**Kick-off: servo-driven prosthetic hand**

The teaching workshop of a rehabilitation engineering course wants a life-size left hand on a short forearm. Students will use it to practise control and gripping on the bench before they work with patients. We plan 30 a year. The students will also break the hands and mend them, with screwdrivers, a punch and a hand drill.

What it must do:
- Make a fist, a pinch, a key grip and a pointing hand.
- Carry 0.5 kg, at worst all on the pad of the straight middle finger with the arm level, for three minutes.
- Press with at least 4 N at the tip of each straight finger.
- Curl fully in 1 s or less, without load.

What it must fit:
- A mounting flange to ISO 9409-1-31.5-4-M5, on a stand, a robot or a socket's adapter plate. It must also stand loose on a bench.
- A latex examination glove, size M, pulled over the hand.
- The course's 6 V, 20 A supply and its gesture wristband, which sends by radio. Electronics may stay on the bench.

Limits:
- 370 mm from the mounting face to the longest fingertip.
- A forearm within 100 mm across, leads apart.
- 700 g with its electronics.
- Dry rooms at 15 to 30 °C.
- Materials and bought parts for one hand under 250 euros, without the supply.

We are a small prototype shop with a mill, a lathe, a laser cutter, filament and resin printers, saws, a sheet brake and an electronics bench. Outside suppliers cast, mould, machine, bend and plate for us, and catalogue parts come within days.

---

**What one fingertip asks of a motor**

The payload sets the drive. With life-size segments of 38, 30 and 23 mm, 0.5 kg in the middle of the last pad puts 4.9 N × 79.5 mm = 390 N mm on the knuckle. I add 40 N mm for the return spring, the glove and the finger's own weight.

Motors in the palm would be the shortest way. But a micro servo rated at 0.06 N m gives only 5 N on a winding radius of 11.2 mm. The motors therefore go into the forearm. Rods and bars could carry the force up, but they tie the joints in a fixed ratio, and a finger then can't wrap round an object. I choose one tendon per finger, which closes all three joints and lets the others go on when one is stopped.

The tendon passes the knuckle's axis at 11 mm. Pin friction costs about 0.3 mm of that, so the pull is 430 / 10.7 = 40 N. On its way it rubs over about 44° of PLA (friction 0.15) and 66° of PTFE (0.06), a factor of 1.2, so the motor must pull 48 N. Without the PTFE liners the factor would be 1.33 and the torque 0.60 N m.

With liners it is 48 N × 11.2 mm = 0.54 N m. A standard digital hobby servo of the 2 N m class stalls at 1.76 N m on 6 V, and I rate it at a third of that, 0.58 N m. The 1 N m class would give about 0.33. Industrial gearmotors would need encoders and drivers as well, and the cost aim rules them out.

Full curl takes 229° of the servo, or 44.8 mm of line. A plain servo arm would need a radius of 22.4 mm to draw that in half a turn, and would give 26 N in mid-stroke. A 28 mm pulley keeps 52 N throughout. At 330°/s the curl takes 0.7 s.

**Four large servos for five digits**

The servos lie on their sides in two tiers 58 mm apart, two deep. A fifth as a third tier would make the whole hand about 389 mm long, against 370, and would add 60 g and its price. So ring and little finger share one. Their common line slides through a small steel ring that the servo pulls, and when one finger is stopped the other goes on. Each gets half the pull. With a servo like the others they would hold only about 2.4 and 2.3 N at their straight tips: (26 / 1.2 × 10.7 − 35) / 81 for the ring finger. For 4 N the little finger needs (4 × 63 + 35) / 8.2 × 1.2 × 2 × 11.2 = 940 N mm. Their servo is therefore one of the 3.5 N m class in the same case. It stalls at about 3.1 N m on 6 V, and a third of that is 1.03 N m, which leaves a tenth for the guessed friction.

**Joints that students can take apart**

Fingers strung on cord would be simplest, but one broken cord drops every segment. I pin each joint instead. A round tongue lies between two cheeks on a 2 × 14 mm grooved stainless pin, which grips the tongue and turns in the cheeks. A punch drives it out. At the middle finger's knuckle, 4 N across the tip puts 4 × 91 / 11.4 = 32 N on each cheek, and the tendon adds 26 N. Over 2 × 2.6 mm of pin that is 11 MPa.

The tendon's arms are 11, 6.5 and 3.6 mm. They fall roughly as the moments of a tip load do, with levers of 91, 53 and 23 mm, so no joint gives way long before the others. Each joint has an elastic ring hooked into its back as a return spring. I estimate 20, 15 and 8 N mm when straight, which asks about 2 N of tendon at every joint, so they curl together. Square shoulders stop a joint straight, and bevels on the palm side stop it closed.

**A thumb that turns without losing its pull**

The thumb has two pinned segments on a base that swings 105° across the palm. If its tendon passed beside the swing axis, every swing would pull or slacken it. It therefore runs up the axis, inside a 6 × 1 mm brass tube that is also the pivot.

A key grip of about 14 N on a lever of 19 mm turns the thumb aside with 270 N mm. A standard servo could hold that, but its 40 mm case would fill half the palm's width, where the tendons run. I use a micro servo only to place the thumb, and let the tendon press the base onto a rubber washer. With 52 N, friction 0.7 and a mean radius of 6.65 mm, the washer holds 240 N mm, and I estimate 85 more from the pivot. The horn lies in an open slot with 0.6 mm of air under it, so the servo can't press on the brake.

**Structure and process**

At 30 a year, moulds for 18 plastic shapes would swallow the budget, and no drill can follow the curved tendon channels in the palm. Filament printing makes both affordable. PLA is stiff and cheap. Aluminium at the same sizes weighs at least 2.2 times as much: the forearm's four structural pieces would go from about 125 g to 275 g or more and leave hardly any mass margin. The servo holder and the pulleys are ABS, because they sit on warm servos.

Printing shapes the pieces. Finger segments lie on their flat backs, so the layers run along the finger. Tongues and cheeks are cut to a slope where they face the bed, and the palm's channels have pointed roofs on all but their first straight runs. Pin holes and pivot seats are drilled to size.

The forearm is a 2.5 mm shell, open on the palm side above a closed foot ring, so that the holder with all four servos slides in from the front. Its 7 mm floor carries the flange pattern. With the arm level, payload and weight give about 2.1 N m, or 2100 / (2 × 22.3) = 47 N on each of two bolts. Collar and lock cap are glued to each other and to the palm. If they were glued to the shell as well, a broken palm would cost the forearm too, so two M3 screws through the shell's wall hold the cap. With the arm level, payload and hand tip the wrist with about 1.03 N m, or 1030 / (2 × 10.8) = 48 N on each screw. Over 3 × 2.3 mm of wall that is 7 MPa. The cap's rim is too thin for a thread in plastic, so it has two pads with brass inserts.

Bought parts include the servos, horns, screws, pins, elastic rings, PTFE tube, 0.8 mm braided line (900 N, or about half of that at a knot, against 157 N at stall, or 277 N from the shared servo), the glove and the electronic components.

**Leads and order of assembly**

Four servo leads drop through the floor, are tied to two eyes and pass under the foot ring in a notch 1.8 mm high. The thumb servo's lead comes down through the wrist and joins an extension over the ring. The controller, a small FR4 board with five servo headers and a radio module, stays on the bench. The module and the board's other components aren't in the model yet.

The palm gets its liners, thumb drive and pinned digits first. The ring and little fingers' line is threaded while the palm's underside is open. Then collar and lock cap are glued to the palm, the hand is screwed to the arm and the arm bolted down. The servo pack slides in, four screws hold it, and the remaining lines are hooked into the pulleys. Three tie holes on each pulley take up the length. The glove goes on last.

**Where it stands against the targets**

- Payload: to be tested. I calculate 0.54 of the rated 0.58 N m, but with handbook figures for friction. If it falls short, the middle finger needs the 3.5 N m servo too.
- Three minutes' hold: to be tested. I estimate four minutes from cold at 52 N before the controller must ease the grip.
- 4 N at each tip: to be tested on all four fingers. The same friction figures give 0.51 of 0.58 N m for the middle finger, and for the little finger 0.94 of the 1.03 N m that its shared servo is rated. The line's friction in the steel ring comes on top and must be worked out; if it takes more than is left, that servo needs a smaller pulley.
- Curl: met by thumb, index and middle finger, 0.7 s against 1 s; to be tested for ring and little finger. Their servo turns 209°, which takes 0.6 s if it is as fast as the others, and it must make at least 209°/s.
- Grips: the ranges allow all four; to be tested with the glove on.
- Length: met, about 331 mm of 370 with the glove. Forearm: met, 85 × 82 mm, within 100.
- Mass: met, 548 g estimated, against 700 g. Even if the prints bring it near 600 g, it holds, with 100 g left for the components not yet modelled.
- Flange, bench and glove: met. The floor has four 5.5 mm holes on a 31.5 mm circle, the foot is flat and 85 × 82 mm, and the palm is about 80 mm wide, where a size M glove lies about 95 mm wide and stretches.
- Supply: met, about 12 of 20 A with everything stalled. That counts 4.1 A for the shared servo, as if its current grew with its torque. The wristband link is to be tested.
- Dry rooms at 15 to 30 °C: to be tested. The thumb's servo lies in PLA, so the controller lets it warm by 20 K at most, to about 50 °C. The open servos have no seals, and PLA must stay out of hot cars.
- Repair with hand tools: met for digits, thumb and drives, though some knuckle pins come out only once neighbouring fingers are off. Renewing the line that ring and little finger share, with the hand unscrewed from the arm, is to be tested. The wrist is rigid, and a broken palm costs the collar and lock cap that are glued to it, but not the forearm; students need the three ready glued, as one spare. The hold of the cap's two screws is to be tested.
- Cost: not costed. A priced parts list must be held against the 250 euros before release. Hobby servos, the shared drive and printing serve it; the stronger servo adds to it.

Some weak spots stay open, and I have yet to ask the workshop about the first three. The servos hold nothing without power, so a 0.5 kg load must stay low over the bench, or it could fall on a foot. To lift it higher, the drives need brakes. With its tendon slack, the thumb yields to about 1 N across it; if that is too little, its swing needs a stronger servo. The flange bolts lie under the servo pack, which must come out to reach them, unless an adapter plate stays on the foot. The holder's posts bend across their layers at stall, so the controller gives no servo more than half of its stall current. Their stress at that half is still to be worked out.

design.py (build123d, millimetres) builds the pieces and their assembly, and ends with product, the parts list, where each made piece names the folder of its shop programs. Its other words: bodies: what moves as one, the first standing still; joins: how the copies of a body hold; joints: a tree, each at 0 in the pose drawn; flexible: thin and springy; stops: copies that meet at the end of a range; couples: gears, screws, belts and cables; cables: drawn only; order: each copy with the way it comes from, and how far; show: about six seconds of the product at work; slack: loose by nature, but captive; beside: lies by the product; slings: cloth or cord fast to two bodies; bends: pressed aside as the other moves; in_place: wound, tied or threaded where it sits; yearly: how many are made in a year; spec: the ratings, loads, sizes and flows of such a product; drives: what moves each axis; tools: tool points with their payload. Part 1 of 3:

FILE: design.py
"""Servo-driven prosthetic left hand: printed, tendon-driven fingers under a latex glove, on an open forearm."""

import math
from bisect import bisect
from collections import namedtuple
from functools import cache
from itertools import accumulate

from build123d import *


# Forearm and wrist. Rows: height, half width, half depth.
ARM = [(0, 42.5, 41), (15, 42.5, 41), (45, 41, 38.5), (70, 39.5, 36),
       (92, 38, 34), (112, 35.5, 31), (133, 31.5, 27), (147, 29.5, 25.5)]
ARM_FRONT, ARM_BACK = 2.1, 3  # fullness of the section: 2 is an ellipse
WALL = 2.5
FLOOR = 7
RING_H = 14.4
WINDOW_Y, WINDOW_R, RIM_R = -5, 22, 1
LEAD_WELL_W, LEAD_WELL_Y = 50, -14  # opening in the floor
NOTCH_X0, NOTCH_X1, NOTCH_H = -21, 7, 1.8  # the leads pass under the foot ring
EYE_XS, EYE_Y, EYE_W, EYE_BAR, EYE_TOP = (-15.3, 0.5), -28, 8.4, 3, 9.3  # behind the ring, two leads are tied to each eye
STRAP_W, STRAP_T, STRAP_Z, STRAP_HEAD = 2.5, 1, 6, (3.6, 5, 4.7)  # cable tie 2.5 x 100
# The floor bolts to a socket's adapter plate, a stand or a robot's flange: ISO 9409-1-31.5-4-M5, under the servos
FLANGE_Y, FLANGE_PCD, FLANGE_BOLT, FLANGE_WASHER, FLANGE_PILOT, FLANGE_DOWEL = 6.5, 31.5, 5.5, 11, 20.2, 5.1
SHELL_TOP, WRIST = 133, 147
SEAT_A, SEAT_B, SEAT_DEPTH = 27.5, 23.5, 9  # lock cap's seat in shell and collar
# Two screws pass the shell's wall, square to the seat, into inserts in pads of the lock cap. Their heads are sunk under the glove's cuff
CAP_SCREW_AT, CAP_SCREW_TURN = (24.5, 15.6, 128), 33  # where they cross the seat, and degrees from the side toward the back
CAP_SCREW_OUT, CAP_INSERT_IN, CAP_HEAD_D, CAP_PAD_W = 2.3, 0.4, 6.4, 8  # head and insert lie so far out and in from there
DECK, CAP_T, SKIRT_T, SKIRT_R = 3, 4, 2.5, 10
TENON_W, TENON_D, TENON_R = 47, 26, 7
LEAD_SLOT_AT, LEAD_SLOT_W, LEAD_SLOT_D = (-2, -18.5), 9, 4  # passes a servo plug
GLUE_GAP = 0.15
LEAD_IN = 0.5

# Hobby servos: standard 60 g (25-tooth spline, M3) and micro 13 g (21-tooth spline, M2).
Servo = namedtuple("Servo", "length width ears ear_t hole_pitch hole_across hole up down axis boss boss_h gear spline teeth spline_h screw wire")
STANDARD = Servo(40.4, 20, 54.5, 2.5, 49.5, 10, 4.4, 10, 26.7, 10.1, 13, 1.6, 10, 5.9, 25, 3.8, 3, 1.3)
MICRO = Servo(22.8, 12.2, 32.3, 2.5, 27.8, 0, 2, 6.8, 15.9, 6.1, 11.6, 4, 5.6, 4.8, 21, 3, 2, 1.1)
LEAD_ABOVE_FLOOR = 4  # where the lead leaves a case
GROMMET = (1.5, 6, 3.4)  # round a standard servo's lead: out from the case, across, high
HUMP_W, HUMP_H, HUMP_SHORT = 16, 1.3, 6  # its raised gear cover ends short of the case's far end
RIB_T, RIB_H = 1.5, 2.2  # on each of its ears
STALL, RATED, STALL_AMPS = 1.76, 0.58, 2.3  # N m, N m and A at 6 V (it stalls at 2 N m on 6.8 V)
SHARED_STALL, SHARED_RATED, SHARED_STALL_AMPS = 3.1, 1.03, 4.1  # the stronger one that ring and little finger share, in the same case
HORN_CAP, HORN_HUB_WALL = 1.2, 1.2
HORN_REACH, HORN_ARM, HORN_T = 8, 5, 2  # cross horn, its arms clipped
WAVE_WASHER = (3.2, 7, 0.5)  # DIN 137 M3: bore, outside, height
THUMB_HORN_REACH, THUMB_HORN_T, THUMB_HORN_TIP = 13, 1.5, 4  # single arm, clipped
THUMB_HORN_HEAD = 1.6  # height of its screw's head, ISO 7045 M2

# Servo holder.
POST_W = 20
LOWER_TIER, UPPER_TIER = 43, 101
FRONT_ROW, REAR_ROW = -14, 6.5
CASE_PLAY = 0.3
HOLDER_Z0, HOLDER_Z1 = 15, 130  # with its servos it slides out between foot ring and collar
PLATE_Y, PLATE_T, PLATE_CHAMFER = 17, 5, 9  # the chamfer clears the lock cap
MOUNT_X, MOUNT_ZS, MOUNT_W, TAB_H = 19, (19, 72), 8, 11
PILOT_D, CLEAR_D, SCREW_D = 2.4, 3.4, 2.9  # thread-forming screws
EAR_SCREW_L, EAR_COLLAR_D, MOUNT_SCREW_L = 9.5, 7, 13

# Pulleys.
PULLEY_D, PULLEY_W, PULLEY_WEB = 28, 5.5, 2.4
GROOVE_DEPTH, GROOVE_FLOOR, OUTER_FLANGE, INNER_RIM = 3.2, 1.7, 0.9, 0.5  # the floor takes two turns side by side
TIE_HOLE, TIE_HOLES, TIE_STEP, TIE_SLIT = 1.6, 3, 24, 0.7  # the next hole takes up 4.7 mm of line

# Each drive: the side that its shaft points to, row, tier, shaft at the upper (1) or lower (-1) end,
# tendon leaving the pulley at the rear (1) or front (-1), and the degrees of it that are wound on.
Drive = namedtuple("Drive", "side row tier end leaves wrap")
DRIVES = {
    "index": Drive(-1, REAR_ROW, UPPER_TIER, -1, -1, 510),  # which servo pulls which digit
    "thumb": Drive(-1, FRONT_ROW, LOWER_TIER, 1, -1, 365),
    "middle": Drive(1, FRONT_ROW, UPPER_TIER, -1, -1, 400),
    "ring": Drive(1, REAR_ROW, LOWER_TIER, -1, 1, 510),
}
# Ring and little finger hang on one line, which slides through a steel ring that their servo pulls. Both feel the same pull,
# and when one is stopped the other goes on closing
PULLED_BY = {**{name: name for name in DRIVES}, "little": "ring"}
EQUALISER_D, EQUALISER_WIRE = 6.5, 1.2
EQUALISER_UNDER, EQUALISER_DROP = (19, 4), 20  # it hangs so far under this point of the palm's tenon when both fingers are straight

# Digits. A segment's origin lies on its joint axis (x); it runs along z, with its flat back toward +y.
BACK = 6  # joint axis to the back
EDGE = 1.2  # chamfer along the back
BEVEL_PLAY = 0.5  # degrees on each bevel: the two of a joint meet at the end of its range
JOINT_R, JOINT_PLAY = 3, 0.25  # each segment's round tongue lies between two round cheeks of the piece before it
JOINT_FLAT = 60  # degrees of both that face the printer's bed are cut to a slope, which needs no support
HINGE_PIN_D, HINGE_PIN_L, HINGE_RIDGES = 2, 14, 2.08  # ISO 8742: the ridges on its middle third grip the tongue
CHEEK_BORE, CHEEK_MOUTH = 2.1, 2.7  # its plain ends run in the cheeks
HOOK_W, CORD_PLAY, HOOK_LEAN, CUSP = 4, 0.4, 0.25, 0.9  # the elastic ring's hook and groove, and the slope that keeps it in
TENDON_D, SLOT_W, SLOT_H, MOUTH_R = 0.8, 1.6, 1.4, 3  # the line, its slot and the round mouths that it slides over
LINER_D, LINER_BORE = 2.5, 1.5  # a PTFE tube lines each finger's channel in the palm
LINER_IN, LINER_RAMP, LINER_STOP = 3, 4, 1.5  # it starts behind a step so far in, and ends on a shoulder so thick
CHANNEL_D, CHANNEL_ROOF, CHANNEL_R = 2.8, 1.9, 10
KNOT_WELL_D, KNOT_WELL_L, TIP_KNOT = 3.8, 6.5, 3.2  # the tendon is knotted, and pulled down into the fingertip
TIP = [(8, 1, 1), (4.5, 0.95, 0.9), (2, 0.8, 0.7), (0, 0.55, 0.45)]  # from the end, share of width, share of thickness
# A joint: its range, the distances from its axis to the tendon when straight and to the palm side, and its elastic ring: bore, section,
# and how far to each side of the joint it turns. The arms are graded like the moments of a load on the tip, and the rings like the arms
Hinge = namedtuple("Hinge", "full arm front bore cord hook")
# widths and hinges: one for each segment; nail: the chamfer behind the tip;
# sweep: degrees of the servo's 270 from straight to closed. The rest takes up 8 mm of slack or more, as knots settle
Build = namedtuple("Build", "widths hinges nail sweep")
FINGER = Build((15, 14, 13), (Hinge(90, 11, 13.5, 7, 2, 3.5), Hinge(92, 6.5, 9.5, 6, 1.5, 3), Hinge(68, 3.6, 8.5, 6, 1.2, 2.8)), 2, 229)
LITTLE = Build((15, 14, 13), (Hinge(90, 8.5, 11, 7, 1.8, 3.5), Hinge(92, 5.2, 8.5, 7, 1.5, 3.5), Hinge(68, 3.6, 8.5, 6, 1.2, 2.8)), 2, 189)
THUMB = Build((16, 14), (Hinge(72, 8.8, 11.5, 7, 2, 3.5), Hinge(95, 6.2, 11.5, 6, 1.5, 3.2)), 4.5, 158)
TIP_FORCE = 4  # N
TAPER_SHORT = 7  # a segment thins from the end of its first bevel to so far before the next joint
LONG, MEDIUM, SHORT, THUMB_LENGTHS = (38, 30, 23), (35, 26, 20), (28, 19, 16), (28, 22)
KNUCKLE_LEAN, KNUCKLE_FOOT = 6, 7  # straight fingers lean back a little
KNUCKLE_VALLEY = 2.5  # between two knuckles, where the drill and the pins pass
Digit = namedtuple("Digit", "build lengths curl x y z fan twist")
DIGITS = {
    "index": Digit(FINGER, MEDIUM, 0.68, -30.5, 3, 235.5, -5, -4),
    "middle": Digit(FINGER, LONG, 0.71, -6.5, 3, 237.5, 5, -9),
    "ring": Digit(FINGER, MEDIUM, 0.78, 14, 5.5, 235, 16, -2),
    "little": Digit(LITTLE, SHORT, 0.78, 32, 3, 226.5, 26, -7),
    "thumb": Digit(THUMB, THUMB_LENGTHS, 0.68, -32, 0, 168.5, -95.5, 90),  # x and y from the swing axis
}
FINGERS = list(DIGITS)[:4]

# Thumb swing.
SWING_X, SWING_Y = -18.5, -4
SWING, SWING_RANGE = 30, 105
MICRO_EARS_Z = 198
MICRO_SCREW_D, MICRO_SCREW_L, MICRO_PILOT, MICRO_ACCESS = 1.7, 8, 1.4, 5  # through the servo's outer ear, from below
BASE_Z0, BASE_Z1, BASE_FLAT = 158, 185, 15
BASE_PLAY, POCKET_PLAY, HORN_PLAY = 0.6, 0.2, 0.1
PIVOT_D, PIVOT_WALL, PIVOT_IN_BASE, PIVOT_PLAY = 6, 1, 12.5, 0.1  # it alone carries the thumb, whose tendon runs down inside it
PIVOT_OUT, PIVOT_MOUTH = 3, 5  # it stands out under the palm, to be gripped
# A screw seats on a brass insert in a boss of the palm. Its tip stands in a cross hole of the pivot, which can then neither drop nor turn.
# It ends flush with the pivot's bore, clear of the tendon
PIVOT_SCREW_Z, PIVOT_SCREW_L, PIVOT_SCREW_IN, PIVOT_CROSS_D, PIVOT_BOSS_D = 152, 8, PIVOT_WALL, 3.1, 8
INSERT = (3, 4, 4)  # heat-set, M3: thread, hole, length
# The thumb's tendon presses the base down on a rubber washer, which so brakes the swing as hard as the thumb grips.
# The foot is relieved, and bears only on the washer's rim
BRAKE_WASHER, FOOT_RIM_D, FOOT_RELIEF_D, FOOT_RELIEF_H = (6.4, 16, 1.5), 15.6, 11, 0.6
TENDON_BEND_R = 7

# Palm. Rows: height, thumb side, little-finger side, front, back, fullness of the front.
PALM = [(147, -28, 27, -15, 15, 4), (157, -37, 29, -13, 15, 5), (176, -40, 33, -11, 15, 6), (192, -41, 37, -11, 15, 6),
        (208, -40, 38, -11, 15, 6), (222, -39, 38, -11, 14, 6), (240, -37, 38, -11, 12, 6)]
PALM_BACK, PALM_MID, PALM_FLAT_Y = 3.5, -1, 14  # fullness of the back, the widest line and the flat
HEEL = [(147, 14, 11, 11), (162, 15, 13, 11), (180, 17, 12, 8), (200, 20, 8, 4)]  # height, x, half width, half depth
HEEL_Y = -5
LEAD_GROOVE_W, LEAD_GROOVE_Y = 4.6, -8.5
# Tendon channels: degrees and depth that they slant in from the knuckle, and where they turn to aim straight at their pulley
CHANNELS = {"index": (70, 18.5, (-18.5, 8.2, 153)), "middle": (45, 20, (16, -4.5, 151)), "ring": (45, 12, (17.7, 0.6, 150)), "little": (45, 12, (19.3, 5.6, 150))}

# Glove: one latex examination glove, size M.
LATEX = 0.4
GLOVE_GAP = 0.2
CUFF_Z0, CUFF_Z1 = 128.5, 141
GATHERS, GATHER_H = 3, 1.7
ROUND_PALM, ROUND_DIGIT = 120, 36  # points round a section
# Its inside over the palm. Rows: height, thumb side, little-finger side, front, back, fullness of front and back.
GLOVE = [
    (147.5, -31.3, 29.8, -25.8, 25.8, 2.1, 3),
    (151, -34.5, 29, -24.5, 24, 2.4, 3),
    (157, -39, 30.5, -21.5, 20.5, 3.4, 3.3),
    (165, -40, 32.5, -19, 17.5, 4.5, 3.6),
    (176, -41.5, 34.5, -17.5, 16, 5, 3.8),
    (192, -42.5, 38, -15, 16, 6, 3.8),
    (208, -41.5, 39, -13, 16, 6, 3.8),
    (222, -40.5, 39, -12.5, 15, 6, 4),
]
ARCH_X, ARCH_SPAN, ARCH_Z0 = -8, 150, 196  # the knuckles lie on an arch: it falls by (x - ARCH_X) ** 2 / ARCH_SPAN
# Folds on the palm side: from (x, z), to (x, z), height, half width.
FOLDS = [
    ((-44, 157), (2, 151), 2.6, 3), ((-35, 151), (-10, 142), 1.2, 2.6), ((-8, 168), (3, 142), 1.5, 3.4), ((2, 153), (27, 143), 0.9, 2.8),
    ((10, 240), (-19, 213), 2.4, 3.4), ((0, 226), (-24, 186), 1.4, 4.5), ((10, 203), (-9, 170), 1, 3), ((33, 216), (5, 156), 2, 8),
    ((20, 224), (8, 203), 1.2, 3), ((30, 218), (-4, 201), 0.8, 3), ((-16, 187), (-42, 169), 1.2, 3), ((-20, 192), (-46, 183), 1, 3),
    ((-20, 156), (0, 151), -2.4, 1.6), ((-21, 152), (1, 147), 1.4, 1.8), ((-20, 159), (1, 156), 1.2, 2), ((-8, 180), (-2, 160), 1, 1.8),  # the dimple in its heel
]
# Slack of each sleeve: beside each segment, beyond the tip, and the height of its pleat.
SLACK = {
    "index": ((1, 1, 0.2), 0, 0.8),
    "middle": ((1.6, 1.5, 0.5), 2, 1),
    "ring": ((1.9, 1.3, 0), 0, 0.5),
    "little": ((0.3, 0.5, 0), 0, 0.2),
    "thumb": ((0.8, 0), 0, 0.3),
}
CROTCH = [(-16.3, -11), (-12.5, -5), (-6.5, 0), (-0.5, 2.6), (5, 3.4), (10, 1.7), (12.6, -4)]  # over the palm between two fingers: y and z from their axes
ROOT_CORNERS = (-37, 33)  # x at which the outer fingers' sleeves turn round the palm's edge
WEB_Z0, WEB_Z1, WEB_FROM, WEB_TO = 154, 202, 24, 60  # the thumb's web leaves the palm between these heights, and these points round it
WEB_MIDDLE, WEB_REACH = (39, 160), (0.45, 0.28)  # it lifts off smoothly, these shares of the way toward that point and height
PALM_ARCS = [*range(WEB_FROM, 97, 6), 108, 120, 132]
WEB_SEAM, WEB_LOW = (24, 160, 27, 187.5), ((28.5, 186.6), (30, 186.5))  # out from the swing axis, and height

# Leads, plugs and controller.
PITCH = 2.54  # servo plugs and pin headers
PLUG_W, PLUG_T, PLUG_L, PIN, PIN_OUT = 7.8, 2.5, 14, 0.64, 6
CONTACT_GRIP = 0.04  # a socket's spring contact on its pin
HEADER_BACK, HEADER_TAIL = 1.5, 3
JOINT_AT, JOINT_LEAN, JOINT_TURN = (12.5, -44.5, 14.5), 50, -16  # the thumb's lead is plugged into an extension, over the foot ring
TAPE_L, TAPE_T = 15, 0.15
BOARD_W, BOARD_D, BOARD_T, BOARD_R = 70, 66, 1.6, 3
BOARD_Y, FOOT_D, FOOT_H, FOOT_INSET = -129, 8, 3, 4.5
HEADER_Y, HEADER_STEP, HEADER_HOLE = 27, 3.5 * PITCH, 1
TERMINAL_X, TERMINAL_Y, TERMINAL_PITCH = 16, -27.3, 5.08  # its 0 V pole
XT30_W, XT30_T, XT30_L, XT30_PITCH, SUPPLY_WIRE = 10.2, 5.2, 12.4, 5, 2.2  # the plug to the mains unit
SOCKETS = ["ring", "middle", "thumb", "index", "swing"]  # the headers from left to right


def outline(x0, x1, y0, y1, front, back, mid=0.0, count=32):
    """Points at even steps round a section that is widest at y = mid. front and back: 2 is an ellipse, 7 nearly square."""
    fine = []
    for k in range(241):
        c, s = math.cos(math.radians(1.5 * k)), math.sin(math.radians(1.5 * k))
        power = back if c > 0 else front
        size = (abs(c) ** power + abs(s) ** power) ** (-1 / power)
        fine.append(((x0 + x1) / 2 - (x1 - x0) / 2 * s * size, mid + (y1 - mid if c > 0 else mid - y0) * c * size))
    run = [0, *accumulate(math.dist(a, b) for a, b in zip(fine, fine[1:]))]
    points = []
    for k in range(count):
        s = run[-1] * k / count
        i = bisect(run, s) - 1
        points.append(mix(fine[i], fine[i + 1], (s - run[i]) / (run[i + 1] - run[i])))
    return points


def mix(a, b, t):
    return tuple(u + (v - u) * t for u, v in zip(a, b))


def row_at(rows, z):
    """The row at height z, on curves that pass through the given rows and never overshoot them."""
    rates = [[(v - u) / (b[0] - a[0]) for u, v in zip(a, b)] for a, b in zip(rows, rows[1:])]
    slopes = [rates[0], *([2 * p * q / (p + q) if p * q > 0 else 0 for p, q in zip(a, b)] for a, b in zip(rates, rates[1:])), rates[-1]]
    k = min(max(bisect([r[0] for r in rows], z) - 1, 0), len(rows) - 2)
    h = rows[k + 1][0] - rows[k][0]
    t = (z - rows[k][0]) / h
    weights = (1 + 2 * t) * (1 - t) ** 2, t * t * (3 - 2 * t), t * (1 - t) ** 2 * h, t * t * (t - 1) * h
    return [sum(w * v for w, v in zip(weights, column)) for column in zip(rows[k], rows[k + 1], slopes[k], slopes[k + 1])]


def steps(a, b, count):
    return [a + (b - a) * k / count for k in range(count + 1)]


def hoop(points):
    return Wire([Edge.make_spline([Vector(p) for p in points], periodic=True, parameters=list(range(len(points) + 1)))])


def hull(rings):
    """A smooth solid through rings of points."""
    return Solid.make_loft([hoop(ring) for ring in rings])


def oval(a, b, z=0.0, count=32):
    return [(x, y, z) for x, y in outline(-a, a, -b, b, ARM_FRONT, ARM_BACK, count=count)]


def arm_body(z0, z1, inset=0.0, count=12):
    return hull([oval(a - inset, b - inset, z) for z, a, b in (row_at(ARM, z) for z in steps(z0, z1, count))])


def seat_face(inset=0.0, z=0.0):
    return Face(hoop(oval(SEAT_A - inset, SEAT_B - inset, z)))


def point(place, x=0.0, y=0.0, z=0.0):
    return (place * Pos(x, y, z)).position


def way(place, x=0.0, y=0.0, z=0.0):
    return point(place, x, y, z) - point(place)


def bore(path, d):
    """A round channel or cord along a curve."""
    return Solid.sweep(Face(Wire.make_circle(d / 2, Plane(path @ 0, z_dir=path % 0))), path)


# Places.
TENON_Z = WRIST - DECK - CAP_T
PIVOT_Z = TENON_Z - PIVOT_OUT
PIVOT_L = BASE_Z0 + PIVOT_IN_BASE - PIVOT_Z
EAR_PILOT_L = EAR_SCREW_L - STANDARD.ear_t + 1.5
SWING_PLACE = Pos(SWING_X, SWING_Y, 0) * Rot(0, 0, SWING)
MICRO_PLACE = Pos(SWING_X, SWING_Y, MICRO_EARS_Z) * Rot(180, 0, 0)
THUMB_HORN_PLACE = SWING_PLACE * Pos(0, 0, MICRO_EARS_Z) * Rot(0, 180, 0)
PIVOT_SCREW_PLACE = Location((SWING_X, SWING_Y - PIVOT_D / 2 + PIVOT_SCREW_IN - PIVOT_SCREW_L, PIVOT_SCREW_Z), (90, 0, 0))
PIVOT_CROSS_PLACE = Location((0, -PIVOT_D / 2, PIVOT_SCREW_Z - PIVOT_Z), (90, 0, 0))
FLANGE_BOLTS = [Pos(0, FLANGE_Y) * Rot(0, 0, angle) * Pos(FLANGE_PCD / 2, 0) for angle in range(45, 360, 90)]
FLANGE_DOWEL_PLACE = Pos(0, FLANGE_Y + FLANGE_PCD / 2)
CAP_SEATS = [Pos(side * CAP_SCREW_AT[0], CAP_SCREW_AT[1], CAP_SCREW_AT[2]) * Rot(0, 0, 90 - side * (90 - CAP_SCREW_TURN)) * Rot(0, 90, 0) for side in (-1, 1)]
CAP_SCREW_PLACES = [seat * Pos(0, 0, CAP_SCREW_OUT) for seat in CAP_SEATS]
CAP_INSERT_PLACES = [seat * Pos(0, 0, -CAP_INSERT_IN) for seat in CAP_SEATS]
BOARD_PLACE = Pos(0, BOARD_Y, FOOT_H)
SUPPLY_PLACE = Pos(BOARD_W / 2 + XT30_W, BOARD_Y + TERMINAL_Y + 2.3, XT30_T / 2) * Rot(-90, 0, 0)
JOINT_PLACE = Pos(JOINT_AT) * Rot(0, 0, JOINT_TURN) * Rot(-JOINT_LEAN, 0, 0)


def header_x(name):
    return (SOCKETS.index(name) - (len(SOCKETS) - 1) / 2) * HEADER_STEP


def header_place(name):
    return BOARD_PLACE * Pos(header_x(name), HEADER_Y, BOARD_T)


def plug_place(name):
    return header_place(name) * Pos(0, HEADER_BACK + PITCH, PITCH / 2) * Rot(-90, 0, 0)


def spline_top(servo):
    return servo.up + servo.boss_h + servo.spline_h


def horn_top(servo):
    return spline_top(servo) + HORN_CAP


PULLEY_FACE = horn_top(STANDARD) + PULLEY_WEB
GROOVE_R, GROOVE_Z = PULLEY_D / 2 - GROOVE_DEPTH, PULLEY_FACE - OUTER_FLANGE - GROOVE_FLOOR / 2
WIND_R = GROOVE_R + TENDON_D / 2
KNOT_R = GROOVE_R - (PULLEY_FACE - GROOVE_Z)


def servo_place(name):
    d = DRIVES[name]
    shaft = d.tier + d.end * (STANDARD.length / 2 - STANDARD.axis)
    return Location(Plane((d.side * POST_W / 2, d.row, shaft), x_dir=(0, 0, d.end), z_dir=(d.side, 0, 0)))


def pulley_place(name, wrap=None):
    """The servo's output, with x toward the tie hole: wrap degrees on from where the tendon leaves the groove."""
    d = DRIVES[name]
    angle = math.radians(d.wrap if wrap is None else wrap)
    return Location(Plane(servo_place(name).position, x_dir=(0, d.leaves * math.cos(angle), -math.sin(angle)), z_dir=(d.side, 0, 0)))


def ear_holes(servo):
    middle = servo.axis - servo.length / 2
    return sorted({(middle + u * servo.hole_pitch / 2, v * servo.hole_across / 2) for u in (-1, 1) for v in (-1, 1)})


MICRO_EAR_PLACE = MICRO_PLACE * Pos(*ear_holes(MICRO)[0])


def bevel_run(build, k):
    """The slope of the two bevels that close joint k."""
    return math.tan(math.radians(build.hinges[k].full / 2 + BEVEL_PLAY))


def fronts(build, lengths, k):
    """Along a segment: z, and how far its palm side lies from the line of its joint axes."""
    near, far = build.hinges[k].front, build.hinges[min(k + 1, len(lengths) - 1)].front
    return [(0, near), (near * bevel_run(build, k), near), (lengths[k] - TAPER_SHORT, far), (lengths[k], far)]


def fork_gap(hinge):
    """Half the gap between a joint's cheeks. The elastic ring lies in it, on the tongue."""
    return HOOK_W / 2 + hinge.cord + CORD_PLAY


def posed(name):
    d = DIGITS[name]
    return [d.curl * hinge.full for hinge in d.build.hinges]


def knuckle(name):
    """The seat of a digit on the palm or, for the thumb, on its base."""
    d = DIGITS[name]
    return Pos(d.x, d.y, d.z) * Rot(0, d.fan, 0) * Rot(0, 0, d.twist) * Rot(0 if name == "thumb" else -KNUCKLE_LEAN, 0, 0)


def pin_side(name):
    """The side from which a digit's pins go in."""
    return 1 if name == "little" else -1


@cache
def chain(name):
    """For each joint of a digit, its seat and the segment that is pinned to it."""
    seat, links = SWING_PLACE * knuckle(name) if name == "thumb" else knuckle(name), []
    for angle, length in zip(posed(name), DIGITS[name].lengths):
        links.append((seat, seat * Rot(angle, 0, 0)))
        seat = links[-1][1] * Pos(0, 0, length)
    return links


def link(name, k):
    return chain(name)[k][1]


def halfway(name, k):
    """The frame that halves a joint's bend."""
    return chain(name)[k][0] * Rot(posed(name)[k] / 2, 0, 0)


def rounded_path(points, radius):
    with BuildLine(mode=Mode.PRIVATE) as path:
        FilletPolyline(*points, radius=radius)
    return path.wire()


def leaving_angle(drive, aim):
    """Where a line that runs to aim leaves its pulley, as for pulley_place."""
    d = DRIVES[drive]
    out, up = d.leaves * (aim.Y - d.row), aim.Z - point(servo_place(drive)).Z
    return math.degrees(math.acos(WIND_R / math.hypot(out, up)) - math.atan2(up, out))


def leaving_point(drive, aim):
    return point(pulley_place(drive, leaving_angle(drive, aim)), WIND_R, 0, GROOVE_Z)


def stroke(drive):
    """Degrees of a pulley from straight to closed: through the equaliser, the mean of what its two fingers ask."""
    sweeps = [DIGITS[name].build.sweep for name in DIGITS if PULLED_BY[name] == drive]
    return sum(sweeps) / len(sweeps)


def take_up(drive):
    return math.radians(stroke(drive)) * WIND_R


EQUALISER_TOP = Vector(*EQUALISER_UNDER, TENON_Z)
EQUALISER_WAY = (leaving_point("ring", EQUALISER_TOP) - EQUALISER_TOP).normalized()
EQUALISER_AT = EQUALISER_TOP + EQUALISER_WAY * (EQUALISER_DROP + DIGITS["ring"].curl * take_up("ring"))
EQUALISER_PLACE = Location(Plane(EQUALISER_AT, x_dir=EQUALISER_WAY, z_dir=EQUALISER_WAY.cross(Vector(1, 0, 0))))


def sheave_corner(name):
    """In a knuckle's seat, as y and z: round this corner the tendon swings out of its channel, to run up along the finger."""
    y = TENDON_D / 2 - DIGITS[name].build.hinges[0].arm
    return Vector(y, y * bevel_run(FINGER, 0) - MOUTH_R * math.tan(math.radians(CHANNELS[name][0] / 2)))


def slant(name):
    """The way in from that corner, and the way across it to the channel's lower wall."""
    inward = Vector(0, -1).rotate(Axis.Z, CHANNELS[name][0])
    return inward, inward.rotate(Axis.Z, -90)


def liner_mouth(name):
    """Where the liner starts. The upper wall of its bore lies level with the rounded corner."""
    inward, across = slant(name)
    return sheave_corner(name) + across * LINER_BORE / 2 + inward * LINER_IN


@cache
def channel(name):
    """A finger's lined channel through the palm, from its liner's mouth to the shoulder."""
    (_, depth, turn), (inward, _) = CHANNELS[name], slant(name)
    start, turn = liner_mouth(name), Vector(turn)
    aim = EQUALISER_AT if PULLED_BY[name] == "ring" else leaving_point(name, turn)
    end = turn + (aim - turn) * (turn.Z - TENON_Z - LINER_STOP) / (turn.Z - aim.Z)
    return rounded_path([*(point(knuckle(name), 0, p.X, p.Y) for p in (start, start + inward * (depth - LINER_IN))), turn, end], CHANNEL_R)


def bell_mouth(y, z, sense, run, inward, radius):
    """Where a slot's front wall, at y, would break out of the bevel of the joint at z, it swings round to meet that bevel square.
    Gives a point outside and the corner to be rounded, as y and z. sense: 1 if the piece lies beyond the joint, -1 if before it."""
    out, inward = Vector(-run, -sense).normalized(), Vector(inward).normalized()
    turn = math.radians(out.get_angle(-inward))
    reach = radius * math.tan(turn / 2)
    corner = Vector(y, z - sense * y * run) + inward * reach / math.cos(turn)
    return [corner + out * (reach + 0.3), corner]


def slot_walls(build, lengths, k):
    """The front and the rear wall of the tendon's slot through a segment, as y and z."""
    length, run, y0 = lengths[k], bevel_run(build, k), TENDON_D / 2 - build.hinges[k].arm - SLOT_H
    if k == len(lengths) - 1:
        end = length - KNOT_WELL_L + 1
        return [*bell_mouth(y0, 0, 1, run, (0, 1), MOUTH_R), Vector(y0, end)], [Vector(y0 + SLOT_H, -1), Vector(y0 + SLOT_H, end)]
    y1, far = -TENDON_D / 2 - build.hinges[k + 1].arm, bevel_run(build, k + 1)
    z0, z1 = -y0 * run, length + y1 * far
    along = Vector(y1 - y0, z1 - z0)
    front = [*bell_mouth(y0, 0, 1, run, along, MOUTH_R), *bell_mouth(y1, length, -1, far, -along, MOUTH_R)[::-1]]
    return front, [Vector(y0 + SLOT_H, -1), Vector(y0 + SLOT_H, z0), Vector(y1 + SLOT_H, z1), Vector(y1 + SLOT_H, length + 1)]


def tip_knot_y(build):
    return (TENDON_D - SLOT_H) / 2 - build.hinges[-1].arm


def tip_knot_place(name):
    d = DIGITS[name]
    return link(name, -1) * Pos(0, tip_knot_y(d.build), d.lengths[-1] - KNOT_WELL_L)


def base_walls():
    """The walls of the tendon's slot in the thumb base: in from the seat, then down the swing axis into the pivot."""
    seat, arm = knuckle("thumb"), THUMB.hinges[0].arm
    on_axis, down = point(seat.inverse(), z=BASE_Z0), way(seat.inverse(), z=-1)

    def bend(y, off):
        foot = Vector(on_axis.Y, on_axis.Z + off)
        return [foot + Vector(down.Y, down.Z) * (y - foot.X) / down.Y, foot]

    rear = TENDON_D / 2 - arm
    front = [*bell_mouth(rear - SLOT_H, 0, -1, bevel_run(THUMB, 0), (0, -1), MOUTH_R), *bend(rear - SLOT_H, TENDON_D / 2 - SLOT_H)]
    return front, [Vector(rear, 1), *bend(rear, TENDON_D / 2)]


# Forearm and wrist.
def window():
    """The open palm side of the forearm."""
    with BuildPart() as opening:
        with BuildSketch(Plane.YZ) as side:
            with Locations((WINDOW_Y, RING_H)):
                Rectangle(60, WRIST, align=(Align.MAX, Align.MIN))
            fillet(side.vertices().group_by(Axis.Y)[0].sort_by(Axis.X)[-1], WINDOW_R)
        extrude(amount=60, both=True)
    return opening.part


def seat_lead_in(toward):
    """The chamfer at the mouth of the lock cap's seat, where shell and collar meet."""
    return [seat_face(LEAD_IN, SHELL_TOP - 2 * toward * LEAD_IN), seat_face(-2 * LEAD_IN, SHELL_TOP + toward * LEAD_IN)]


def make_forearm_shell():
    seat_z = SHELL_TOP - SEAT_DEPTH
    ramp_z = seat_z - 6
    plate_back = PLATE_Y + PLATE_T
    with BuildPart() as bosses:  # the holder's screws go into them
        for z in MOUNT_ZS:
            for x in (-MOUNT_X, MOUNT_X):
                with BuildSketch(Plane.YZ.offset(x)):
                    with Locations((plate_back, z - MOUNT_W / 2)):
                        Polygon((0, MOUNT_W), (0, 0), (20, -24), (20, MOUNT_W), align=None)
                extrude(amount=MOUNT_W / 2, both=True)
        with Locations(*[(x, PLATE_Y, HOLDER_Z0) for x in (-MOUNT_X, MOUNT_X)]):
            Box(MOUNT_W, 20, HOLDER_Z0, align=(Align.CENTER, Align.MIN, Align.MAX))  # ledges that the holder stands on
        with Locations(*FLANGE_BOLTS):  # room for the bolts' heads and washers
            Cylinder(FLANGE_WASHER / 2, 2 * HOLDER_Z0, align=(Align.CENTER, Align.CENTER, Align.MIN), mode=Mode.SUBTRACT)
    with BuildPart() as room:
        add(arm_body(1, ramp_z, WALL))
        with Locations((0, 0, FLOOR)):
            Box(100, 100, 20, align=(Align.CENTER, Align.CENTER, Align.MAX), mode=Mode.SUBTRACT)
        _, a, b = row_at(ARM, ramp_z)
        loft([Face(hoop(oval(a - WALL, b - WALL, ramp_z))), seat_face(z=seat_z)])
        extrude(seat_face(z=seat_z), amount=SEAT_DEPTH + 1, dir=(0, 0, 1))
        add(bosses.part, mode=Mode.SUBTRACT)
    with BuildPart() as well:  # the leads drop through the floor behind the ring
        extrude(Face(hoop(oval(ARM[0][1] - WALL - 0.5, ARM[0][2] - WALL - 0.5, -1))), amount=FLOOR + 2, dir=(0, 0, 1))
        with BuildSketch(Plane.XY.offset(-1)):
            with Locations((0, LEAD_WELL_Y)):
                RectangleRounded(LEAD_WELL_W, 40, 3, align=(Align.CENTER, Align.MAX))
        extrude(amount=FLOOR + 2, mode=Mode.INTERSECT)
    with BuildPart() as shell:
        add(arm_body(0, SHELL_TOP))
        add(window(), mode=Mode.SUBTRACT)
        fillet(shell.edges(Select.NEW).filter_by(GeomType.LINE, reverse=True), RIM_R)
        add(room.part, mode=Mode.SUBTRACT)
        loft(seat_lead_in(1), mode=Mode.SUBTRACT)
        add(well.part, mode=Mode.SUBTRACT)
        with Locations((NOTCH_X0, LEAD_WELL_Y - 5, 0)):
            Box(NOTCH_X1 - NOTCH_X0, 30, NOTCH_H, align=(Align.MIN, Align.MAX, Align.MIN), mode=Mode.SUBTRACT)
        with BuildSketch(*[Plane.YZ.offset(x) for x in EYE_XS]) as eyes:
            with Locations((EYE_Y, NOTCH_H)):
                Rectangle(ARM[0][2] + EYE_Y, EYE_TOP - NOTCH_H, align=(Align.MAX, Align.MIN))
            fillet(eyes.vertices().group_by(Axis.X)[-1].sort_by(Axis.Y)[0], 2.4)
            with Locations((EYE_Y - EYE_BAR, STRAP_Z)):
                Rectangle(STRAP_T + 1, STRAP_W + 1, align=(Align.MAX, Align.CENTER), mode=Mode.SUBTRACT)
        add(extrude(amount=EYE_W / 2, both=True, mode=Mode.PRIVATE) & arm_body(0, RING_H, 1, count=2))
        with Locations(*[Location((x, plate_back, z), (90, 0, 0)) for x in (-MOUNT_X, MOUNT_X) for z in MOUNT_ZS]):
            CounterSinkHole(PILOT_D / 2, PILOT_D / 2 + LEAD_IN, MOUNT_SCREW_L - PLATE_T + 1.5, counter_sink_angle=90)
        for d, places in ((FLANGE_BOLT, FLANGE_BOLTS), (FLANGE_PILOT, [Pos(0, FLANGE_Y)]), (FLANGE_DOWEL, [FLANGE_DOWEL_PLACE])):
            with Locations(*[place * Rot(180, 0, 0) for place in places]):  # bolted from inside, before the holder goes in
                CounterSinkHole(d / 2, d / 2 + LEAD_IN, FLOOR, counter_sink_angle=90)
        with Locations(*CAP_SCREW_PLACES):  # the lock cap's screws and their sunk heads
            Cylinder(CLEAR_D / 2, CAP_SCREW_OUT + 1, align=(Align.CENTER, Align.CENTER, Align.MAX), mode=Mode.SUBTRACT)
            Cylinder(CAP_HEAD_D / 2, 5, align=(Align.CENTER, Align.CENTER, Align.MIN), mode=Mode.SUBTRACT)
    return shell.part


def tenon_sketch(play=0.0):
    with BuildSketch() as tenon:
        RectangleRounded(TENON_W + 2 * play, TENON_D + 2 * play, TENON_R + play)
    return tenon.sketch


def wrist_openings(z):
    """The mortise for the palm's tenon, and the slot for the thumb servo's lead."""
    with BuildSketch(Plane.XY.offset(z)) as openings:
        add(tenon_sketch(GLUE_GAP))
        with Locations(LEAD_SLOT_AT):
            RectangleRounded(LEAD_SLOT_W, LEAD_SLOT_D, 1)
    return openings.sketch


def make_wrist_collar():  # under the cuff
    with BuildPart() as collar:
        add(arm_body(SHELL_TOP, WRIST, count=3))
        extrude(seat_face(z=SHELL_TOP), amount=WRIST - DECK - SHELL_TOP, dir=(0, 0, 1), mode=Mode.SUBTRACT)
        loft(seat_lead_in(-1), mode=Mode.SUBTRACT)
        extrude(wrist_openings(WRIST), amount=-DECK, mode=Mode.SUBTRACT)
        chamfer(collar.faces().sort_by(Axis.Z)[-1].inner_wires().sort_by(SortBy.LENGTH)[-1].edges(), LEAD_IN)
    return collar.part


def make_lock_cap():  # plugs collar and shell together; it is glued to the collar and the palm's tenon, and screwed to the shell
    low = SHELL_TOP - SEAT_DEPTH
    with BuildPart() as room:
        extrude(seat_face(GLUE_GAP + SKIRT_T, low), amount=TENON_Z - low, dir=(0, 0, 1))
        with Locations(*[place * Pos(0, 0, -INSERT[2] - 0.1) for place in CAP_INSERT_PLACES]):  # pads for the inserts
            Box(40, CAP_PAD_W, 10, align=(Align.CENTER, Align.CENTER, Align.MIN), mode=Mode.SUBTRACT)
    with BuildPart() as cap:
        extrude(seat_face(GLUE_GAP, low), amount=WRIST - DECK - low, dir=(0, 0, 1))
        chamfer(cap.faces().filter_by(Plane.XY).edges(), LEAD_IN)
        add(room.part, mode=Mode.SUBTRACT)
        with BuildSketch(Plane.YZ) as front:  # the skirt runs out in an arch, which carries the pull of the tendons back to the shell
            with Locations((WINDOW_Y, TENON_Z)):
                Rectangle(40, 20, align=Align.MAX)
            fillet(front.vertices().group_by(Axis.Y)[-1].sort_by(Axis.X)[-1], SKIRT_R)
        extrude(amount=40, both=True, mode=Mode.SUBTRACT)
        extrude(wrist_openings(TENON_Z), amount=CAP_T, mode=Mode.SUBTRACT)
        with Locations(*CAP_INSERT_PLACES):
            Cylinder(INSERT[1] / 2, 2 * INSERT[2] + 2, mode=Mode.SUBTRACT)
    return cap.part


def make_servo_holder():
    reach = STANDARD.length / 2 + CASE_PLAY
    posts = [(HOLDER_Z0, LOWER_TIER - reach), (LOWER_TIER + reach, UPPER_TIER - reach), (UPPER_TIER + reach, HOLDER_Z1)]
    front, back = FRONT_ROW - STANDARD.width / 2, PLATE_Y + PLATE_T
    with BuildPart() as holder:
        with BuildSketch(Plane.XZ.offset(-back)) as plate:  # back plate
            with Locations((0, HOLDER_Z0)):
                Rectangle(POST_W, HOLDER_Z1 - HOLDER_Z0, align=(Align.CENTER, Align.MIN))
            with Locations(*[(0, z - MOUNT_W / 2) for z in MOUNT_ZS]):
                RectangleRounded(2 * MOUNT_X + MOUNT_W, TAB_H, 2, align=(Align.CENTER, Align.MIN))
        extrude(amount=PLATE_T)
        for z0, z1 in posts:
            with Locations((0, front, z0)):
                Box(POST_W, back - front, z1 - z0, align=(Align.CENTER, Align.MIN, Align.MIN))
        chamfer(holder.faces().filter_by(Plane.XZ).group_by(Axis.Y)[0].edges(), LEAD_IN)
        split(bisect_by=Plane((0, back - PLATE_CHAMFER, HOLDER_Z1), z_dir=(0, -1, -1)))
        with Locations(*[servo_place(name) * Pos(x, y) for name in DRIVES for x, y in ear_holes(STANDARD)]):
            CounterSinkHole(PILOT_D / 2, PILOT_D / 2 + LEAD_IN, EAR_PILOT_L, counter_sink_angle=90)
        with Locations(*[Location((x, PLATE_Y, z), (90, 0, 0)) for x in (-MOUNT_X, MOUNT_X) for z in MOUNT_ZS]):
            Hole(CLEAR_D / 2, PLATE_T)
    return holder.part


def cross_horn_sketch(play=0.0):
    with BuildSketch() as cross:
        Circle(STANDARD.spline / 2 + HORN_HUB_WALL + 1 + play)
        for angle in (45, -45):
            Rectangle(2 * (HORN_REACH + play), HORN_ARM + 2 * play, rotation=angle)
    return cross.sketch


def make_pulley():
    """In the servo's coordinates. The arms of the cross horn lie in its pocket and drive it. The tendon is knotted in the open and pressed
    through a slit into whichever tie hole leaves it just taut; it unhooks the same way."""
    r, low = PULLEY_D / 2, PULLEY_FACE - PULLEY_W
    with BuildPart() as pulley:
        with BuildSketch(Plane.XZ):
            flange = PULLEY_FACE - OUTER_FLANGE
            groove = [(r, low + INNER_RIM), (GROOVE_R, flange - GROOVE_FLOOR), (GROOVE_R, flange), (r, flange)]
            Polygon((0, low), (r, low), *groove, (r, PULLEY_FACE), (0, PULLEY_FACE), align=None)
        revolve(axis=Axis.Z)
        extrude(Plane.XY.offset(horn_top(STANDARD)) * cross_horn_sketch(POCKET_PLAY), amount=-PULLEY_W, mode=Mode.SUBTRACT)
        chamfer(pulley.faces().sort_by(Axis.Z)[0].inner_wires()[0].edges(), LEAD_IN)
        with Locations((0, 0, PULLEY_FACE)):
            Hole(CLEAR_D / 2)
        with PolarLocations(0, TIE_HOLES, -TIE_STEP * (TIE_HOLES // 2), TIE_STEP * TIE_HOLES):
            with Locations(Location((GROOVE_R + 1, 0, GROOVE_Z - 1), (0, -45, 0))):
                Cylinder(TIE_HOLE / 2, 2 * PULLEY_W, align=(Align.CENTER, Align.CENTER, Align.MIN), mode=Mode.SUBTRACT)
            with Locations((GROOVE_R, 0, GROOVE_Z), (KNOT_R, 0, PULLEY_FACE - OUTER_FLANGE - 0.3)):
                Box(r - KNOT_R + 1, TIE_SLIT, PULLEY_W, align=(Align.MIN, Align.CENTER, Align.MIN), mode=Mode.SUBTRACT)
    return pulley.part


# Hand.
def segment_sketch(width, front, wide=1.0, thick=1.0, z=0.0):
    """Flat on the back, round on the palm side."""
    half, depth = width / 2 * wide, (BACK + front) * thick
    mid = BACK - depth + width / 2 * thick
    with BuildSketch(Plane.XY.offset(z)) as section:
        with BuildLine():
            Polyline((half, mid), (half, BACK), (-half, BACK), (-half, mid))
            EllipticalCenterArc((0, mid), half, width / 2 * thick, start_angle=180, arc_size=180)
        make_face()
        chamfer(section.vertices().group_by(Axis.Y)[-1], EDGE)
    return section.sketch


def bevel(z, run):
    """What is cut from the palm side of a segment's end, so that the joint can close. The two bevels are its stop."""
    with BuildPart() as wedge:
        with BuildSketch(Plane.YZ):
            Polygon((0, z), (-16, z), (-16, z + 16 * run), align=None)
        extrude(amount=10, both=True)
    return wedge.part


def line_slot(walls, front_r, rear_r, width=SLOT_W):
    """A flat slot for a line, between two walls whose corners are rounded."""
    with BuildPart() as slot:
        with BuildSketch(Plane.YZ):
            with BuildLine():
                for wall, radius in zip(walls, (front_r, rear_r)):
                    FilletPolyline(*wall, radius=radius) if len(wall) > 2 else Line(*wall)
                for end in (0, -1):
                    Line(walls[0][end], walls[1][end])
            make_face()
        extrude(amount=width / 2, both=True)
    return slot.part


def ring_groove(hinge, sense):
    """A horseshoe in the back, beyond (1) or before (-1) a joint. What stands inside it is the ring's hook, and leans away from the joint."""
    turn, deep = hinge.hook - HOOK_LEAN * hinge.cord / 2, BACK - JOINT_R
    with BuildPart() as groove:
        with BuildSketch(Plane.XZ.offset(-JOINT_R)):
            SlotCenterToCenter(2 * turn, 2 * fork_gap(hinge), rotation=90)
            SlotCenterToCenter(2 * turn, HOOK_W, rotation=90, mode=Mode.SUBTRACT)
        extrude(amount=deep * math.hypot(1, HOOK_LEAN), dir=(0, 1, sense * HOOK_LEAN))
        extrude(groove.faces().sort_by(Axis.Y)[-1], amount=14, dir=(0, 1, 0))
        split(bisect_by=Plane((0, 0, -sense), z_dir=(0, 0, sense)))
    return groove.part


@cache
def joint_seat(hinge):
    """What is cut from the end that a segment is pinned to: the bed of its tongue, and the ring's groove."""
    r = JOINT_R + JOINT_PLAY
    with BuildPart() as cuts:
        add(ring_groove(hinge, -1))
        with BuildSketch(Plane.YZ):
            Circle(r)
            with Locations((JOINT_R - CUSP, 0)):  # no feather edge is left where bed and groove meet
                Rectangle(CUSP + 0.1, math.sqrt(r**2 - (JOINT_R - CUSP) ** 2) + 0.1, align=(Align.MIN, Align.MAX))
            Rectangle(BACK + 1, JOINT_PLAY, align=(Align.MIN, Align.MAX))  # the straight joint stops on the shoulders, not on the hook
        extrude(amount=fork_gap(hinge), both=True)
    return cuts.part


def lug_sketch(sense):
    """Round a joint's axis, as y and z: a cheek, which stands beyond (1) its piece, or a tongue, which stands before (-1) it."""
    with BuildSketch() as lug:
        Circle(JOINT_R)
        with Locations(Pos(JOINT_R, 0) * Rot(0, 0, sense * JOINT_FLAT / 2)):
            Rectangle(JOINT_R, 4 * JOINT_R, align=(Align.MIN, Align.CENTER), mode=Mode.SUBTRACT)
    return lug.sketch


def cheeks(hinge, width):
    with BuildPart() as pair:
        for side in (-1, 1):
            extrude(Plane.YZ.offset(side * fork_gap(hinge)) * lug_sketch(1), amount=side * (width / 2 - fork_gap(hinge)))
    return pair.part


def cheek_bore(width):
    """Through both cheeks, with a lead-in at each end."""
    with BuildPart() as hole:
        with BuildSketch():
            with BuildLine():
                side = [(width / 2 - (CHEEK_MOUTH - CHEEK_BORE) / 2, CHEEK_BORE / 2), (width / 2, CHEEK_MOUTH / 2), (width / 2 + 0.5, CHEEK_MOUTH / 2), (width / 2 + 0.5, 0)]
                Polyline(*side, *[(-x, r) for x, r in side[::-1]], close=True)
            make_face()
        revolve(axis=Axis.X)
    return hole.part


def segment(build, lengths, k):
    """A digit's segment: a tongue at its root, over which the joint's elastic ring runs, two cheeks for the next one, and a slot for the tendon."""
    width, hinge, length, last = build.widths[k], build.hinges[k], lengths[k], k == len(lengths) - 1
    tongue = fork_gap(hinge) - JOINT_PLAY
    with BuildPart() as piece:
        if not last and hinge.front > build.hinges[k + 1].front:
            loft([segment_sketch(width, front, z=z) for z, front in fronts(build, lengths, k)], ruled=True)
        else:
            extrude(segment_sketch(width, hinge.front), amount=length - TIP[0][0] if last else length)
        if last:
            loft([segment_sketch(width, hinge.front, wide, thick, length - short) for short, wide, thick in TIP])
            with Locations(Location((0, BACK, length), (45, 0, 0))):
                Box(width, build.nail * math.sqrt(2), build.nail * math.sqrt(2), mode=Mode.SUBTRACT)
            with Locations((0, tip_knot_y(build), length)):
                Hole(KNOT_WELL_D / 2, KNOT_WELL_L)
        else:
            add(bevel(length, -bevel_run(build, k + 1)), mode=Mode.SUBTRACT)
        add(bevel(0, bevel_run(build, k)), mode=Mode.SUBTRACT)
        add(line_slot(slot_walls(build, lengths, k), MOUTH_R, MOUTH_R), mode=Mode.SUBTRACT)
        if not last:
            end = Pos(0, 0, length)
            add(end * joint_seat(build.hinges[k + 1]), mode=Mode.SUBTRACT)
            add(end * cheeks(build.hinges[k + 1], width))
            add(end * cheek_bore(width), mode=Mode.SUBTRACT)
        add(ring_groove(hinge, 1), mode=Mode.SUBTRACT)
        for side in (-1, 1):  # the beds of the cheeks that it lies between
            with BuildSketch(Plane.YZ.offset(side * tongue)):
                Circle(JOINT_R + JOINT_PLAY)
            extrude(amount=side * width / 2, mode=Mode.SUBTRACT)
        extrude(Plane.YZ * lug_sketch(-1), amount=tongue, both=True)
        with BuildSketch(Plane.YZ):
            Circle(HINGE_PIN_D / 2)
        extrude(amount=tongue, both=True, mode=Mode.SUBTRACT)
    return piece.part


def make_long_proximal():
    return segment(FINGER, LONG, 0)


def make_long_middle():
    return segment(FINGER, LONG, 1)


def make_long_tip():
    return segment(FINGER, LONG, 2)


def make_medium_proximal():
    return segment(FINGER, MEDIUM, 0)


def make_medium_middle():
    return segment(FINGER, MEDIUM, 1)


def make_medium_tip():
    return segment(FINGER, MEDIUM, 2)


def make_short_proximal():
    return segment(LITTLE, SHORT, 0)


def make_short_middle():
    return segment(LITTLE, SHORT, 1)


def make_short_tip():
    return segment(LITTLE, SHORT, 2)


def make_thumb_proximal():
    return segment(THUMB, THUMB_LENGTHS, 0)


def make_thumb_tip():
    return segment(THUMB, THUMB_LENGTHS, 1)

def sheave(name):
    """The open mouth of a channel in the palm: its rear wall is rounded, and holds the tendon at its distance from the knuckle's axis.
    The liner is pushed in under it and up a ramp, until its end springs up behind it."""
    corner, (inward, across) = sheave_corner(name), slant(name)
    top, step = Vector(corner.X, 0), corner + inward * LINER_IN
    floor, deep = step + across * CHANNEL_D, liner_mouth(name) + inward * LINER_RAMP
    with BuildPart() as mouth:
        with BuildSketch(Plane.YZ):
            with BuildLine():
                FilletPolyline(top, corner, step, radius=MOUTH_R)
                Polyline(step, deep, deep + across * CHANNEL_D / 3, floor, floor - inward * 15, top)
            make_face()
        extrude(amount=CHANNEL_D / 2 + 0.05, both=True)
    return mouth.part


def make_liner(name):
    path = channel(name)
    with BuildPart() as tube:
        with BuildSketch(Plane(path @ 0, z_dir=path % 0)):
            Circle(LINER_D / 2)
            Circle(LINER_BORE / 2, mode=Mode.SUBTRACT)
        sweep(path=path)
    return tube.part


def thumb_horn_sketch():
    with BuildSketch() as arm:
        Circle(MICRO.spline / 2 + HORN_HUB_WALL)
        SlotCenterPoint((THUMB_HORN_REACH / 2 - THUMB_HORN_TIP / 4, 0), (0, 0), THUMB_HORN_TIP)
    return arm.sketch


def make_thumb_base():  # around the swing axis, reaching toward -x
    """It slides onto the servo's horn from the side. The slot in its top takes torque from the horn's arm, and passes no side load to the servo.
    Horn and screw stand as far off its floors as the palm does off its top, so that the servo never presses the base onto its brake."""
    seat, hinge, half = knuckle("thumb"), THUMB.hinges[0], THUMB.widths[0] / 2
    corners = [point(seat, 0, BACK, 0), point(seat), point(seat, 0, -hinge.front, -hinge.front * bevel_run(THUMB, 0))]
    horn_face = MICRO_EARS_Z - horn_top(MICRO)
    with BuildPart() as base:
        with BuildSketch(Plane.XZ):
            Polygon((0, BASE_Z0), (-BASE_FLAT, BASE_Z0), *[(p.X, p.Z) for p in corners], (-BASE_FLAT, BASE_Z1), (0, BASE_Z1), align=None)
        extrude(amount=half, both=True)
        with Locations((0, 0, BASE_Z0)):
            Cylinder(half, BASE_Z1 - BASE_Z0, align=(Align.CENTER, Align.CENTER, Align.MIN))
        chamfer([e for e in base.edges() if e.center().Z < corners[0].Z - 0.1 and abs(e.center().Y) + max(e.center().X, 0) > half - 0.1], EDGE)
        chamfer(base.faces().sort_by(Axis.Z)[-1].edges().sort_by(Axis.X)[1:], EDGE)
        with Locations((0, 0, BASE_Z0)):  # its foot
            Cylinder(FOOT_RIM_D / 2, EDGE, align=(Align.CENTER, Align.CENTER, Align.MIN))
        for cut in (joint_seat(hinge), line_slot(base_walls(), (MOUTH_R, TENDON_BEND_R + SLOT_H), TENDON_BEND_R)):
            add(seat * cut, mode=Mode.SUBTRACT)
        add(seat * cheeks(hinge, 2 * half))
        add(seat * cheek_bore(2 * half), mode=Mode.SUBTRACT)
        with BuildSketch(Plane.XY.offset(horn_face - BASE_PLAY)):
            Rectangle(2 * BASE_FLAT + 20, THUMB_HORN_TIP + 2 * HORN_PLAY)
            SlotCenterPoint((half, 0), (0, 0), MICRO.spline + 2 * HORN_HUB_WALL + 2 * BASE_PLAY)
        extrude(amount=3, mode=Mode.SUBTRACT)
        with BuildSketch(Plane.XY.offset(horn_face)):  # room for the horn's screw
            SlotCenterPoint((half, 0), (0, 0), 4.8)
        extrude(amount=-THUMB_HORN_HEAD - BASE_PLAY, mode=Mode.SUBTRACT)
        with Locations(Location((0, 0, BASE_Z0), (180, 0, 0))):
            Hole(FOOT_RELIEF_D / 2, FOOT_RELIEF_H)
            with Locations((0, 0, -FOOT_RELIEF_H)):
                CounterSinkHole((PIVOT_D + PIVOT_PLAY) / 2, PIVOT_D / 2 + LEAD_IN, PIVOT_IN_BASE + 0.5 - FOOT_RELIEF_H, counter_sink_angle=90)
        with Locations((0, 0, BASE_Z0 + PIVOT_IN_BASE + 0.5)):  # the drill's point, which steers the line as it is fed in
            Cone((PIVOT_D + PIVOT_PLAY) / 2, 0, 0.3 * (PIVOT_D + PIVOT_PLAY), align=(Align.CENTER, Align.CENTER, Align.MIN), mode=Mode.SUBTRACT)
    return base.part


def make_thumb_pivot():
    with BuildPart() as tube:
        with BuildSketch():
            Circle(PIVOT_D / 2)
            Circle(PIVOT_D / 2 - PIVOT_WALL, mode=Mode.SUBTRACT)
        extrude(amount=PIVOT_L)
        chamfer(tube.faces().sort_by(Axis.Z)[0].inner_wires()[0].edges(), (PIVOT_MOUTH - PIVOT_D) / 2 + PIVOT_WALL)
        with Locations(PIVOT_CROSS_PLACE):  # through one wall only
            Hole(PIVOT_CROSS_D / 2, PIVOT_D / 2)
    return tube.part


def knuckle_line():
    """What is cut from the top of the palm: four fanned seats, square behind the axis and bevelled before it."""
    side = [(-19, -19 * bevel_run(FINGER, 0)), (0, 0), (BACK, 0), (BACK + 9.5, -22), (BACK + 9.5, 15), (-19, 15)]
    half, spread = FINGER.widths[0] / 2 + JOINT_PLAY, 0.06  # the seats narrow downward, as the fan closes
    lanes = []
    for name in FINGERS:
        lanes += [(name, -16, 0)] if name == FINGERS[0] else [(name, -half - JOINT_PLAY, KNUCKLE_VALLEY), (name, -half, 0)]
        lanes += [(name, 20, 0)] if name == FINGERS[-1] else [(name, half, 0), (name, half + JOINT_PLAY, KNUCKLE_VALLEY)]
    sections = [[point(knuckle(name), x + math.copysign(spread, x) * z, y, z - drop) for y, z in side] for name, x, drop in lanes]
    return Solid.make_loft([Wire.make_polygon(section) for section in sections], ruled=True)
